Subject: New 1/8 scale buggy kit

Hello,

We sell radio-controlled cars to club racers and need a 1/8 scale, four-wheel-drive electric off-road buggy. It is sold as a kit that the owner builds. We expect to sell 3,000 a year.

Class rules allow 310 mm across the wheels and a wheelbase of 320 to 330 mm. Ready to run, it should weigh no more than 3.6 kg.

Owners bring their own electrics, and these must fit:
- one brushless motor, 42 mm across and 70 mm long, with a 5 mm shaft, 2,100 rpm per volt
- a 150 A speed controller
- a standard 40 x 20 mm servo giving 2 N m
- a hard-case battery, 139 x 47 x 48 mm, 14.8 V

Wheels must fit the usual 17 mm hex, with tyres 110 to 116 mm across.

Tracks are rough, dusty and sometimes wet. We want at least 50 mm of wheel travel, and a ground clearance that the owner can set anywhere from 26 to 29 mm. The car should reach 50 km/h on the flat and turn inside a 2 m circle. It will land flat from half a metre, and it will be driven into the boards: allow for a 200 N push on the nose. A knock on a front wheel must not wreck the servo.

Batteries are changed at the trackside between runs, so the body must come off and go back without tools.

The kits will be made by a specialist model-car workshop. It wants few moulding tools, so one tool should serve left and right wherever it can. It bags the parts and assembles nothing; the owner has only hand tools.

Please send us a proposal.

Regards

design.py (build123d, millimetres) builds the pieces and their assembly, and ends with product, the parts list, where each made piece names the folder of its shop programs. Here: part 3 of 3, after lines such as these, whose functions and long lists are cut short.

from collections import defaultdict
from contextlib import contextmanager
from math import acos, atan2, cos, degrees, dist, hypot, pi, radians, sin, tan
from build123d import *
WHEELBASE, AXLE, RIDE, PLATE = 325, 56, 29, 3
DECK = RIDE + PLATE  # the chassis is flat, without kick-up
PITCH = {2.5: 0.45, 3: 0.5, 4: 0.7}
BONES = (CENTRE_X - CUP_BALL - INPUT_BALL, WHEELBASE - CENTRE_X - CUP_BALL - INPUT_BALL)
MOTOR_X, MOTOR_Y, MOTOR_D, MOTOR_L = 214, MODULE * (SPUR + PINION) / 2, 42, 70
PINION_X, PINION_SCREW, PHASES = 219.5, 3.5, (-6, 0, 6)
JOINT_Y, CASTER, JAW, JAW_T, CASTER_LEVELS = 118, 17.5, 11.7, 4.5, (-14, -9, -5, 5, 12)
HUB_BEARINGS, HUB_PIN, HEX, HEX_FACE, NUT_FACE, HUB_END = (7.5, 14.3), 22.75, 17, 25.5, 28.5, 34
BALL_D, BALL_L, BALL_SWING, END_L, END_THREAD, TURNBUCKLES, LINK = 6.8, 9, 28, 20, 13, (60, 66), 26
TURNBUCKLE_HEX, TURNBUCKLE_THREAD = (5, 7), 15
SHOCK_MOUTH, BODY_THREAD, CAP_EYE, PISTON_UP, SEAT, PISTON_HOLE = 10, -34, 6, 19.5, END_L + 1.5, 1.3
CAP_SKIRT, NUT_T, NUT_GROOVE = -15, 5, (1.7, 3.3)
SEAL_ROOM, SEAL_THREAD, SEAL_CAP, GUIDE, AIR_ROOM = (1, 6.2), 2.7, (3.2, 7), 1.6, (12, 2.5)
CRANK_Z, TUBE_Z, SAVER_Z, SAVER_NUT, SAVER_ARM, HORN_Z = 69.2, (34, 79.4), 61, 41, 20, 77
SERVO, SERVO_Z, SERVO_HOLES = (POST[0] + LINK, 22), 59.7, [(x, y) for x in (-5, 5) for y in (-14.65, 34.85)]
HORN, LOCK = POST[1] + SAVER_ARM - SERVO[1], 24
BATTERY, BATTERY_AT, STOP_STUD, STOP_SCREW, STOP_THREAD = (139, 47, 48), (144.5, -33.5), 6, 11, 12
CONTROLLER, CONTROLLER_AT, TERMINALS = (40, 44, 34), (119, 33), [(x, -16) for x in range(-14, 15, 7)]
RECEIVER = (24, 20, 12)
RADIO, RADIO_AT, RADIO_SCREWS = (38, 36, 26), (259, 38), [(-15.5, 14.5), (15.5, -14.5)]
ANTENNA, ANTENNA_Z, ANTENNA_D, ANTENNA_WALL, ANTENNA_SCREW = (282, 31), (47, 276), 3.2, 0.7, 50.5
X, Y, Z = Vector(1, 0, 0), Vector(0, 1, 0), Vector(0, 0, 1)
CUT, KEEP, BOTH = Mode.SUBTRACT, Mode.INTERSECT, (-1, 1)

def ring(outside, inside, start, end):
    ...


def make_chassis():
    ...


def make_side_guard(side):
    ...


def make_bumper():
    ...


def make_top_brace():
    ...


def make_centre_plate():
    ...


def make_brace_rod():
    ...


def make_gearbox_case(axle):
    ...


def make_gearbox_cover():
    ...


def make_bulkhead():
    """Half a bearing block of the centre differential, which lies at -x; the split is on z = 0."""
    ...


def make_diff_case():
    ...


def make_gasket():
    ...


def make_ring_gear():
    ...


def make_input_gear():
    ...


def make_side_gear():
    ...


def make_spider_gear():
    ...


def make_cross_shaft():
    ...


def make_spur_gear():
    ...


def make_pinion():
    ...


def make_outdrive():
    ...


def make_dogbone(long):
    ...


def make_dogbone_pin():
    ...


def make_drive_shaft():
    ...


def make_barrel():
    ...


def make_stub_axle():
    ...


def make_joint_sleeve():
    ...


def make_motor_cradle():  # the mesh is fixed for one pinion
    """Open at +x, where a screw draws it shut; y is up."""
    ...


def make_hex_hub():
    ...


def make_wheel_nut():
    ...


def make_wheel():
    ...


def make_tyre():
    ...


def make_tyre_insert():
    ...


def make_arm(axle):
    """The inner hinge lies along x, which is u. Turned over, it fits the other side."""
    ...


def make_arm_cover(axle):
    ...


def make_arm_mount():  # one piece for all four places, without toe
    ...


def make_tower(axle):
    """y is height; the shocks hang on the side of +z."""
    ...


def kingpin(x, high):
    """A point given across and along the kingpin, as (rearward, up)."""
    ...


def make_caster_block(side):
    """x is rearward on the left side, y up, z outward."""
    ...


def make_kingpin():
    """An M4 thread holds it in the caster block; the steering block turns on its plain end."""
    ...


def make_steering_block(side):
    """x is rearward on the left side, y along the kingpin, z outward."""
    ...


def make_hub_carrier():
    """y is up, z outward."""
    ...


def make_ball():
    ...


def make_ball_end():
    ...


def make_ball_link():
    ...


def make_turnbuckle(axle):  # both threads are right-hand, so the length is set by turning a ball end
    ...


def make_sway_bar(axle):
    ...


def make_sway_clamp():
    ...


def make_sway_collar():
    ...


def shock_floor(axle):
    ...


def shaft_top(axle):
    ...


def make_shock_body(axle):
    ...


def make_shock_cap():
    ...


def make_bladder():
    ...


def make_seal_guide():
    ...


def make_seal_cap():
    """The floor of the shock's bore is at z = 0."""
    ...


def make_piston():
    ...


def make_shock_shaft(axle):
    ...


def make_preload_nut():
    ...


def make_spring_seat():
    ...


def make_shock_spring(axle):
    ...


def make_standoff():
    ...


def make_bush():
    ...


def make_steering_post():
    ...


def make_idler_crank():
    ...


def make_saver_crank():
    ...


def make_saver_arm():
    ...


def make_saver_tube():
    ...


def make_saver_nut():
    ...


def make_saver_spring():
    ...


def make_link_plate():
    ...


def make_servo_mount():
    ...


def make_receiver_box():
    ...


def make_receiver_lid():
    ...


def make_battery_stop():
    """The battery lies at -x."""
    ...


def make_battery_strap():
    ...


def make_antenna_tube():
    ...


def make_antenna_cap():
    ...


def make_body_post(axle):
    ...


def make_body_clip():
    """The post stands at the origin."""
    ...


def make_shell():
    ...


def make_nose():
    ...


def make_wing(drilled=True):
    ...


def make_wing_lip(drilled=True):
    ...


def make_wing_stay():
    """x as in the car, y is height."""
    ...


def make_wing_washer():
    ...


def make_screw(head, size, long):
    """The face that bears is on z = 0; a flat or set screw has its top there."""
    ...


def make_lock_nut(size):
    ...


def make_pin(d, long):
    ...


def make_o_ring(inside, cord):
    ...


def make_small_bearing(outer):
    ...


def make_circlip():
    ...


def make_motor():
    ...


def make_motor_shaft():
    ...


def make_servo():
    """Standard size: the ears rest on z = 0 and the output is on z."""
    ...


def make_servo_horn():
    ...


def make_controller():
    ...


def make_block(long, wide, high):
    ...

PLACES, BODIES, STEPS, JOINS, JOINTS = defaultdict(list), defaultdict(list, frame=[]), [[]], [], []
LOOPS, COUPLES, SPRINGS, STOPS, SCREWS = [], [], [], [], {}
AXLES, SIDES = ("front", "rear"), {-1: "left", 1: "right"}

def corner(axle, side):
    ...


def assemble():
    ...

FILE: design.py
def cables():
    """Battery to controller, controller to motor, both leads to the receiver, and the aerial."""
    def cable(d, colour, *through):
        return {"d": d, "finish": f"{colour} rubber", "through": [["frame", Vector(at), way] for at, way in through]}

    posts = [Vector(CONTROLLER_AT[0] + x, CONTROLLER_AT[1] + y, DECK + CONTROLLER[2] - 4) for x, y in TERMINALS]
    (x, y), socket = RADIO_AT, DECK + 2 + RECEIVER[2]
    found = [cable(4, colour, ((post.X, -14, DECK + BATTERY[2]), Z), ((post.X, 1, 94), Y), (post, -Z)) for colour, post in zip(("red", "black"), posts)]
    found += [cable(4, "black", (post, Z), ((post.X + 14, MOTOR_Y + k - 8, 96 + k), X), ((MOTOR_X - MOTOR_L + 6, MOTOR_Y + k, AXLE + MOTOR_D / 2 + 2), -Z)) for k, post in zip(PHASES[::-1], posts[2:])]
    starts = [[((SERVO[0], SERVO[1] - 10.1, 38), -Y), ((90, 3, 38), X), ((97, 12, 38), Y), ((97, 52, 40), Y)], [((125, CONTROLLER_AT[1] + CONTROLLER[1] / 2, 44), Y)]]
    for k, start in enumerate(starts):
        lead = [*start, ((140, 60.5, 41 + 3 * k), X), ((235, 60.5, 41 + 3 * k), X), ((x - 6 + 4 * k, y + 20, 56), -Y)]
        for core, colour in enumerate(("black", "red", "white"), -1):
            found.append(cable(1, colour, *[(Vector(at) + (X + Z) * core, way) for at, way in lead], ((x - 6 + 4 * k + core, y + 6, socket), -Z)))
    return found + [cable(1, "grey", ((x + RECEIVER[0] / 2, ANTENNA[1], 35), X), ((ANTENNA[0] - 2, ANTENNA[1], 35), X), ((*ANTENNA, 38), Z), ((*ANTENNA, ANTENNA_Z[1] - 5), Z))]


def pose(seconds, steer=0, front=0, rear=0, motor=0):
    arms = {f"{corner(axle, side)} arm": (front, rear)[axle] for axle in (0, 1) for side in BOTH}
    return {"move": {"steer": steer, "motor": motor, **arms}, "seconds": seconds}


def copies(name, piece):
    return [place * piece for place in PLACES[name]]


def screws(name):
    return copies(name, make_screw(*SCREWS[name][:3]))


NYLON, FILLED, ALLOY, CASE_STEEL = "PA6", "PA6-GF30", "aluminium 7075-T6", "case-hardening steel 16MnCr5"

MADE = [  # material, finish, pieces
    (ALLOY, "dark grey anodised aluminium", "Chassis, Front tower, Rear tower, Arm mount, Left caster block, Right caster block, Motor cradle, Link plate, Ball, Front turnbuckle, Rear turnbuckle"),
    ("aluminium 6061-T6", "grey anodised aluminium", "Front shock body, Rear shock body, Shock cap, Seal cap, Preload nut, Standoff, Hex hub, Wheel nut, Steering post, Saver tube, Saver nut, Brace rod, Wing washer, Sway collar"),
    (FILLED, "#34363a plastic", "Front gearbox case, Rear gearbox case, Gearbox cover, Bulkhead, Differential case, Front arm, Rear arm, Left steering block, Right steering block, Hub carrier, "
                                "Idler crank, Saver crank, Saver arm, Top brace, Servo mount, Battery stop, Wing stay, Sway clamp"),
    (NYLON, "#34363a plastic", "Left side guard, Right side guard, Bumper, Ball end, Ball link, Spring seat, Receiver box, Receiver lid, Front body post, Rear body post"),
    (NYLON, "white plastic", "Wheel, Wing, Wing lip"),
    ("PC", "white plastic", "Shell, Nose"),
    ("acetal (POM)", "white plastic", "Piston, Seal guide"),
    ("phenolic laminate", "black plastic", "Centre plate, Battery strap, Front arm cover, Rear arm cover"),
    (CASE_STEEL, "blackened steel", "Ring gear, Input gear, Side gear, Spider gear, Spur gear, Pinion, Outdrive, Stub axle, Barrel, Cross shaft, Dogbone pin"),
    ("alloy steel 42CrMo4", "blackened steel", "Front dogbone, Rear dogbone, Drive shaft, Joint sleeve"),
    ("free-cutting steel 11SMnPb30", "nickel", "Bush"),
    ("bolt steel 23MnB4", "blackened steel", "Kingpin"),
    ("alloy steel 42CrMo4", "chrome", "Front shock shaft, Rear shock shaft"),
    ("spring steel", "steel", "Front spring, Rear spring, Saver spring, Front sway bar, Rear sway bar, Body clip"),
    ("rubber NR", "black rubber", "Tyre, Antenna cap"),
    ("foam", "grey foam", "Tyre insert"),
    ("silicone", "red rubber", "Bladder"),
    ("card", "card", "Gasket"),
    ("HDPE", "white plastic", "Antenna tube")]
MOTOR_NAME, SERVO_NAME = "brushless motor 4270, 14.8 V, 2100 rpm per volt, 1500 W", "steering servo 40 x 20, 6 V, 2 N m, with metal horn"


def thread(male, d, pitch, start, end):
    return {"male": male, "d": d, "pitch": pitch, "from": start, "to": end}


def axial(male, d, pitch, start, end):
    return thread(male, d, pitch, [0, 0, start], [0, 0, end])


def bought_screw(head, size, long, forming):
    if head != "flat" and not forming:
        return {"bought": f"{dict(button='ISO7380', cap='ISO4762', set='ISO4026')[head]} M{size}x{long}", "finish": "blackened steel"}
    return {"bought": f"{'thread-forming ' * forming}socket {'countersunk' if head == 'flat' else head} screw M{size}x{long}", "material": "steel", "finish": "blackened steel",
            "threads": [axial(True, size, PITCH[size] * (-1 if forming else 1), -2 * (head == "flat"), -long)]}

def piece_list():
    pieces = {name: {"folder": name.lower().replace(" ", "_"), "material": material, "finish": finish} for material, finish, names in MADE for name in names.split(", ")}
    pieces |= {name: bought_screw(*kind) for name, kind in SCREWS.items()}
    pieces |= {f"Lock nut M{size}": {"bought": f"ISO10511 M{size}"} for size in PITCH}
    for part, weights in (("outer", {688: 2.7, 6801: 4}), ("inner", {688: 1.2, 6801: 2})):
        pieces |= {f"Bearing {size} {part} ring": {"bought": f"BEARING {size}", "grams": grams} for size, grams in weights.items()}
        pieces[f"Bearing MR106 {part} ring"] = {"bought": "ball bearing MR106, 6 x 10 x 3", "material": "bearing steel 100Cr6", "finish": "steel"}
    pieces |= {name: {"bought": size} for name, size in {
        "Differential O-ring": "ORING 6x1.5", "Shock O-ring": "ORING 4x1.5", "Preload O-ring": "ORING 20x1.3", "Washer M3": "ISO7089 M3"}.items()}
    for name, d, long in (("Drive pin", 2.5, 10), ("Cross pin", 2, 12), ("Hub pin", 3, 16)):
        pieces[name] = {"bought": f"hardened dowel pin {d} m6 x {long}, steel, ISO 8734", "material": "bearing steel 100Cr6", "finish": "steel"}
    pieces |= {
        "Circlip": {"bought": "shaft circlip DIN 471 12 x 1, groove 11.5 x 1.1", "material": "spring steel", "finish": "blackened steel", "flexible": True},
        "Motor": {"bought": MOTOR_NAME, "material": "aluminium", "finish": "aluminium", "grams": 285},
        "Motor shaft": {"bought": MOTOR_NAME, "material": "steel", "finish": "steel"},
        "Servo": {"bought": SERVO_NAME, "material": FILLED, "finish": "black plastic", "grams": 56},
        "Servo horn": {"bought": SERVO_NAME, "material": "aluminium", "finish": "aluminium", "grams": 5, "threads": [thread(False, 3, 0.5, [0, HORN, 12], [0, HORN, HORN_Z - SERVO_Z])]},
        "Speed controller": {"bought": "brushless speed controller 14.8 V 150 A, with fan, switch, current limit, thermal and low-voltage cut-off and 6 V output", "material": "aluminium", "finish": "black plastic", "grams": 100},
        "Receiver": {"bought": "2.4 GHz radio receiver 6 V", "material": "ABS", "finish": "black plastic", "grams": 8},
        "Battery": {"bought": "hard-case lithium polymer pack 14.8 V 4.5 Ah, 139 x 47 x 48", "material": "ABS", "finish": "dark grey plastic", "grams": 440}}
    for name in ("Body clip", "Front sway bar", "Rear sway bar"):
        pieces[name]["flexible"] = True
    planned = {
        **{f"{name.title()} shock body": [axial(True, 20, 1, -SHOCK_MOUTH, BODY_THREAD), axial(True, 10, 0.5, shock_floor(k) - SEAL_THREAD, shock_floor(k) - SEAL_ROOM[1])] for k, name in enumerate(AXLES)},
        **{f"{name.title()} caster block": [thread(False, 4, 0.7, *[[-side * x, y, 0] for x, y in (kingpin(0, s * JAW), kingpin(0, s * (JAW + JAW_T)))]) for s in BOTH] for side, name in SIDES.items()},
        "Kingpin": [axial(True, 4, 0.7, -PITCH[4], -JAW_T)], "Seal cap": [axial(False, 10, 0.5, -SEAL_CAP[0], 1.1 - SEAL_ROOM[1])],
        "Shock cap": [axial(False, 20, 1, CAP_SKIRT, -11)], "Preload nut": [axial(False, 20, 1, 0, NUT_T)],
        "Hex hub": [axial(True, 12, 1, 27.5, HUB_END)], "Wheel nut": [axial(False, 12, 1, 0, 4.5)],
        "Saver tube": [axial(True, 14, 1, TUBE_Z[0], SAVER_NUT + 3)], "Saver nut": [axial(False, 14, 1, 0, 5)],
        "Ball end": [thread(False, 4, 0.7, [END_L - END_THREAD, 0, 0], [END_L, 0, 0])],
        **{f"{name.title()} turnbuckle": [axial(True, 4, 0.7, s * (long / 2 - TURNBUCKLE_THREAD), s * long / 2) for s in BOTH] for name, long in zip(AXLES, TURNBUCKLES)},
        "Brace rod": [axial(True, 4, 0.7, s * 54.5, s * 65.5) for s in BOTH],
        **{f"{name.title()} shock shaft": [axial(True, 4, 0.7, 9, END_L), axial(True, 2.5, 0.45, shaft_top(k) + 2, shaft_top(k) + 5.8)] for k, name in enumerate(AXLES)}}
    for name, threads in planned.items():
        pieces[name]["threads"] = threads
    return pieces


if __name__ == "__main__":
    assemble()
    assembly = Compound(children=[
        *copies("Chassis", make_chassis()),  # Chassis
        *copies("Left side guard", make_side_guard(-1)),  # Left side guard
        *copies("Right side guard", make_side_guard(1)),  # Right side guard
        *copies("Bulkhead", make_bulkhead()),  # Bulkhead
        *copies("Differential case", make_diff_case()),  # Differential case
        *copies("Outdrive", make_outdrive()),  # Outdrive
        *copies("Side gear", make_side_gear()),  # Side gear
        *copies("Cross shaft", make_cross_shaft()),  # Cross shaft
        *copies("Spider gear", make_spider_gear()),  # Spider gear
        *copies("Gasket", make_gasket()),  # Gasket
        *copies("Spur gear", make_spur_gear()),  # Spur gear
        *copies("Motor cradle", make_motor_cradle()),  # Motor cradle
        *copies("Pinion", make_pinion()),  # Pinion
        *copies("Front dogbone", make_dogbone(BONES[0])),  # Front dogbone
        *copies("Front gearbox case", make_gearbox_case(0)),  # Front gearbox case
        *copies("Input gear", make_input_gear()),  # Input gear
        *copies("Ring gear", make_ring_gear()),  # Ring gear
        *copies("Gearbox cover", make_gearbox_cover()),  # Gearbox cover
        *copies("Front tower", make_tower(0)),  # Front tower
        *copies("Arm mount", make_arm_mount()),  # Arm mount
        *copies("Front arm", make_arm(0)),  # Front arm
        *copies("Front arm cover", make_arm_cover(0)),  # Front arm cover
        *copies("Front sway bar", make_sway_bar(0)),  # Front sway bar
        *copies("Ball link", make_ball_link()),  # Ball link
        *copies("Sway collar", make_sway_collar()),  # Sway collar
        *copies("Ball", make_ball()),  # Ball
        *copies("Sway clamp", make_sway_clamp()),  # Sway clamp
        *copies("Left steering block", make_steering_block(-1)),  # Left steering block
        *copies("Drive shaft", make_drive_shaft()),  # Drive shaft
        *copies("Barrel", make_barrel()),  # Barrel
        *copies("Stub axle", make_stub_axle()),  # Stub axle
        *copies("Joint sleeve", make_joint_sleeve()),  # Joint sleeve
        *copies("Hex hub", make_hex_hub()),  # Hex hub
        *copies("Left caster block", make_caster_block(-1)),  # Left caster block
        *copies("Kingpin", make_kingpin()),  # Kingpin
        *copies("Front turnbuckle", make_turnbuckle(0)),  # Front turnbuckle
        *copies("Rear turnbuckle", make_turnbuckle(1)),  # Rear turnbuckle
        *copies("Ball end", make_ball_end()),  # Ball end
        *copies("Front shock body", make_shock_body(0)),  # Front shock body
        *copies("Seal guide", make_seal_guide()),  # Seal guide
        *copies("Seal cap", make_seal_cap()),  # Seal cap
        *copies("Front shock shaft", make_shock_shaft(0)),  # Front shock shaft
        *copies("Piston", make_piston()),  # Piston
        *copies("Bladder", make_bladder()),  # Bladder
        *copies("Shock cap", make_shock_cap()),  # Shock cap
        *copies("Preload nut", make_preload_nut()),  # Preload nut
        *copies("Front spring", make_shock_spring(0)),  # Front spring
        *copies("Spring seat", make_spring_seat()),  # Spring seat
        *copies("Bush", make_bush()),  # Bush
        *copies("Standoff", make_standoff()),  # Standoff
        *copies("Right steering block", make_steering_block(1)),  # Right steering block
        *copies("Right caster block", make_caster_block(1)),  # Right caster block
        *copies("Rear dogbone", make_dogbone(BONES[1])),  # Rear dogbone
        *copies("Rear gearbox case", make_gearbox_case(1)),  # Rear gearbox case
        *copies("Rear tower", make_tower(1)),  # Rear tower
        *copies("Rear arm", make_arm(1)),  # Rear arm
        *copies("Rear arm cover", make_arm_cover(1)),  # Rear arm cover
        *copies("Rear sway bar", make_sway_bar(1)),  # Rear sway bar
        *copies("Hub carrier", make_hub_carrier()),  # Hub carrier
        *copies("Rear shock body", make_shock_body(1)),  # Rear shock body
        *copies("Rear shock shaft", make_shock_shaft(1)),  # Rear shock shaft
        *copies("Rear spring", make_shock_spring(1)),  # Rear spring
        *copies("Bumper", make_bumper()),  # Bumper
        *copies("Steering post", make_steering_post()),  # Steering post
        *copies("Link plate", make_link_plate()),  # Link plate
        *copies("Idler crank", make_idler_crank()),  # Idler crank
        *copies("Saver tube", make_saver_tube()),  # Saver tube
        *copies("Saver crank", make_saver_crank()),  # Saver crank
        *copies("Saver arm", make_saver_arm()),  # Saver arm
        *copies("Saver spring", make_saver_spring()),  # Saver spring
        *copies("Saver nut", make_saver_nut()),  # Saver nut
        *copies("Servo mount", make_servo_mount()),  # Servo mount
        *copies("Top brace", make_top_brace()),  # Top brace
        *copies("Front body post", make_body_post(0)),  # Front body post
        *copies("Centre plate", make_centre_plate()),  # Centre plate
        *copies("Rear body post", make_body_post(1)),  # Rear body post
        *copies("Brace rod", make_brace_rod()),  # Brace rod
        *copies("Receiver box", make_receiver_box()),  # Receiver box
        *copies("Receiver lid", make_receiver_lid()),  # Receiver lid
        *copies("Antenna tube", make_antenna_tube()),  # Antenna tube
        *copies("Antenna cap", make_antenna_cap()),  # Antenna cap
        *copies("Battery stop", make_battery_stop()),  # Battery stop
        *copies("Battery strap", make_battery_strap()),  # Battery strap
        *copies("Wheel", make_wheel()),  # Wheel
        *copies("Tyre", make_tyre()),  # Tyre
        *copies("Tyre insert", make_tyre_insert()),  # Tyre insert
        *copies("Wheel nut", make_wheel_nut()),  # Wheel nut
        *copies("Wing stay", make_wing_stay()),  # Wing stay
        *copies("Wing", make_wing()),  # Wing
        *copies("Wing lip", make_wing_lip()),  # Wing lip
        *copies("Wing washer", make_wing_washer()),  # Wing washer
        *copies("Nose", make_nose()),  # Nose
        *copies("Shell", make_shell()),  # Shell
        *copies("Body clip", make_body_clip()),  # Body clip
        *copies("Bearing 688 outer ring", ring(16, 10.7, 0, 5)),  # Bearing 688 outer ring
        *copies("Bearing 688 inner ring", ring(10.6, 8, 0, 5)),  # Bearing 688 inner ring
        *copies("Differential O-ring", make_o_ring(6, 1.5)),  # Differential O-ring
        *copies("Drive pin", make_pin(2.5, 10)),  # Drive pin
        *copies("Motor", make_motor()),  # Motor
        *copies("Motor shaft", make_motor_shaft()),  # Motor shaft
        *copies("Dogbone pin", make_dogbone_pin()),  # Dogbone pin
        *copies("Bearing 6801 outer ring", ring(21, 15, 0, 5)),  # Bearing 6801 outer ring
        *copies("Bearing 6801 inner ring", ring(14.9, 12, 0, 5)),  # Bearing 6801 inner ring
        *copies("Circlip", make_circlip()),  # Circlip
        *copies("Lock nut M4", make_lock_nut(4)),  # Lock nut M4
        *copies("Cross pin", make_pin(2, 12)),  # Cross pin
        *copies("Hub pin", make_pin(3, 16)),  # Hub pin
        *copies("Lock nut M3", make_lock_nut(3)),  # Lock nut M3
        *copies("Shock O-ring", make_o_ring(4, 1.5)),  # Shock O-ring
        *copies("Lock nut M2.5", make_lock_nut(2.5)),  # Lock nut M2.5
        *copies("Preload O-ring", make_o_ring(20, 1.3)),  # Preload O-ring
        *copies("Washer M3", ring(7, 3.2, 0, 0.5)),  # Washer M3
        *copies("Bearing MR106 outer ring", make_small_bearing(True)),  # Bearing MR106 outer ring
        *copies("Bearing MR106 inner ring", make_small_bearing(False)),  # Bearing MR106 inner ring
        *copies("Servo", make_servo()),  # Servo
        *copies("Servo horn", make_servo_horn()),  # Servo horn
        *copies("Speed controller", make_controller()),  # Speed controller
        *copies("Receiver", make_block(*RECEIVER)),  # Receiver
        *copies("Battery", make_block(*BATTERY)),  # Battery
        *screws("Button screw M2.5x10 for nylon"),  # Button screw M2.5x10 for nylon
        *screws("Button screw M2.5x8 for nylon"),  # Button screw M2.5x8 for nylon
        *screws("Button screw M2.5x8"),  # Button screw M2.5x8
        *screws("Button screw M3x10 for nylon"),  # Button screw M3x10 for nylon
        *screws("Button screw M3x12 for nylon"),  # Button screw M3x12 for nylon
        *screws("Button screw M3x14 for nylon"),  # Button screw M3x14 for nylon
        *screws("Button screw M3x14"),  # Button screw M3x14
        *screws("Button screw M3x16"),  # Button screw M3x16
        *screws("Button screw M3x18"),  # Button screw M3x18
        *screws("Button screw M3x20"),  # Button screw M3x20
        *screws("Button screw M3x22 for nylon"),  # Button screw M3x22 for nylon
        *screws("Button screw M3x25 for nylon"),  # Button screw M3x25 for nylon
        *screws("Button screw M4x12"),  # Button screw M4x12
        *screws("Button screw M3x10"),  # Button screw M3x10
        *screws("Cap screw M3x16 for nylon"),  # Cap screw M3x16 for nylon
        *screws("Cap screw M3x16"),  # Cap screw M3x16
        *screws("Cap screw M3x25"),  # Cap screw M3x25
        *screws("Cap screw M3x40"),  # Cap screw M3x40
        *screws("Cap screw M3x55"),  # Cap screw M3x55
        *screws("Cap screw M4x70"),  # Cap screw M4x70
        *screws("Flat screw M3x10"),  # Flat screw M3x10
        *screws("Flat screw M3x12 for nylon"),  # Flat screw M3x12 for nylon
        *screws("Flat screw M3x14 for nylon"),  # Flat screw M3x14 for nylon
        *screws("Flat screw M3x10 for nylon"),  # Flat screw M3x10 for nylon
        *screws("Flat screw M4x10"),  # Flat screw M4x10
        *screws("Flat screw M4x12 for nylon"),  # Flat screw M4x12 for nylon
        *screws("Flat screw M4x60"),  # Flat screw M4x60
        *screws("Set screw M3x3"),  # Set screw M3x3
        *screws("Set screw M3x6 for nylon"),  # Set screw M3x6 for nylon
        *screws("Set screw M4x4"),  # Set screw M4x4
        *screws("Set screw M4x6"),  # Set screw M4x6
    ])
    product = {
        "name": "1/8 scale 4WD electric buggy", "yearly": 3000, "pieces": piece_list(), "bodies": BODIES, "joins": JOINS, "joints": JOINTS,
        "loops": LOOPS, "couples": COUPLES, "springs": SPRINGS, "stops": STOPS, "order": STEPS[0],
        "cables": cables(),
        "rolls": {"along": -X, "wheels": [[body, copy] for body in BODIES for copy in BODIES[body] if copy.startswith("Tyre-")], "driven_by": "rear left wheel"},
        "show": [pose(0.7, steer=20), pose(1, steer=-20), pose(0.6), pose(0.6, front=12), pose(0.6, rear=12), pose(0.5), pose(2, motor=-1800)],
        "spec": {"size": [490, 306, 278], "grams": 3600, "volts": 14.8, "watts": 1500,
                 "loads": [{"joint": "motor", "newton_metres": 0.68}, {"on": "Bumper-1", "newtons": 200, "way": X}]}}
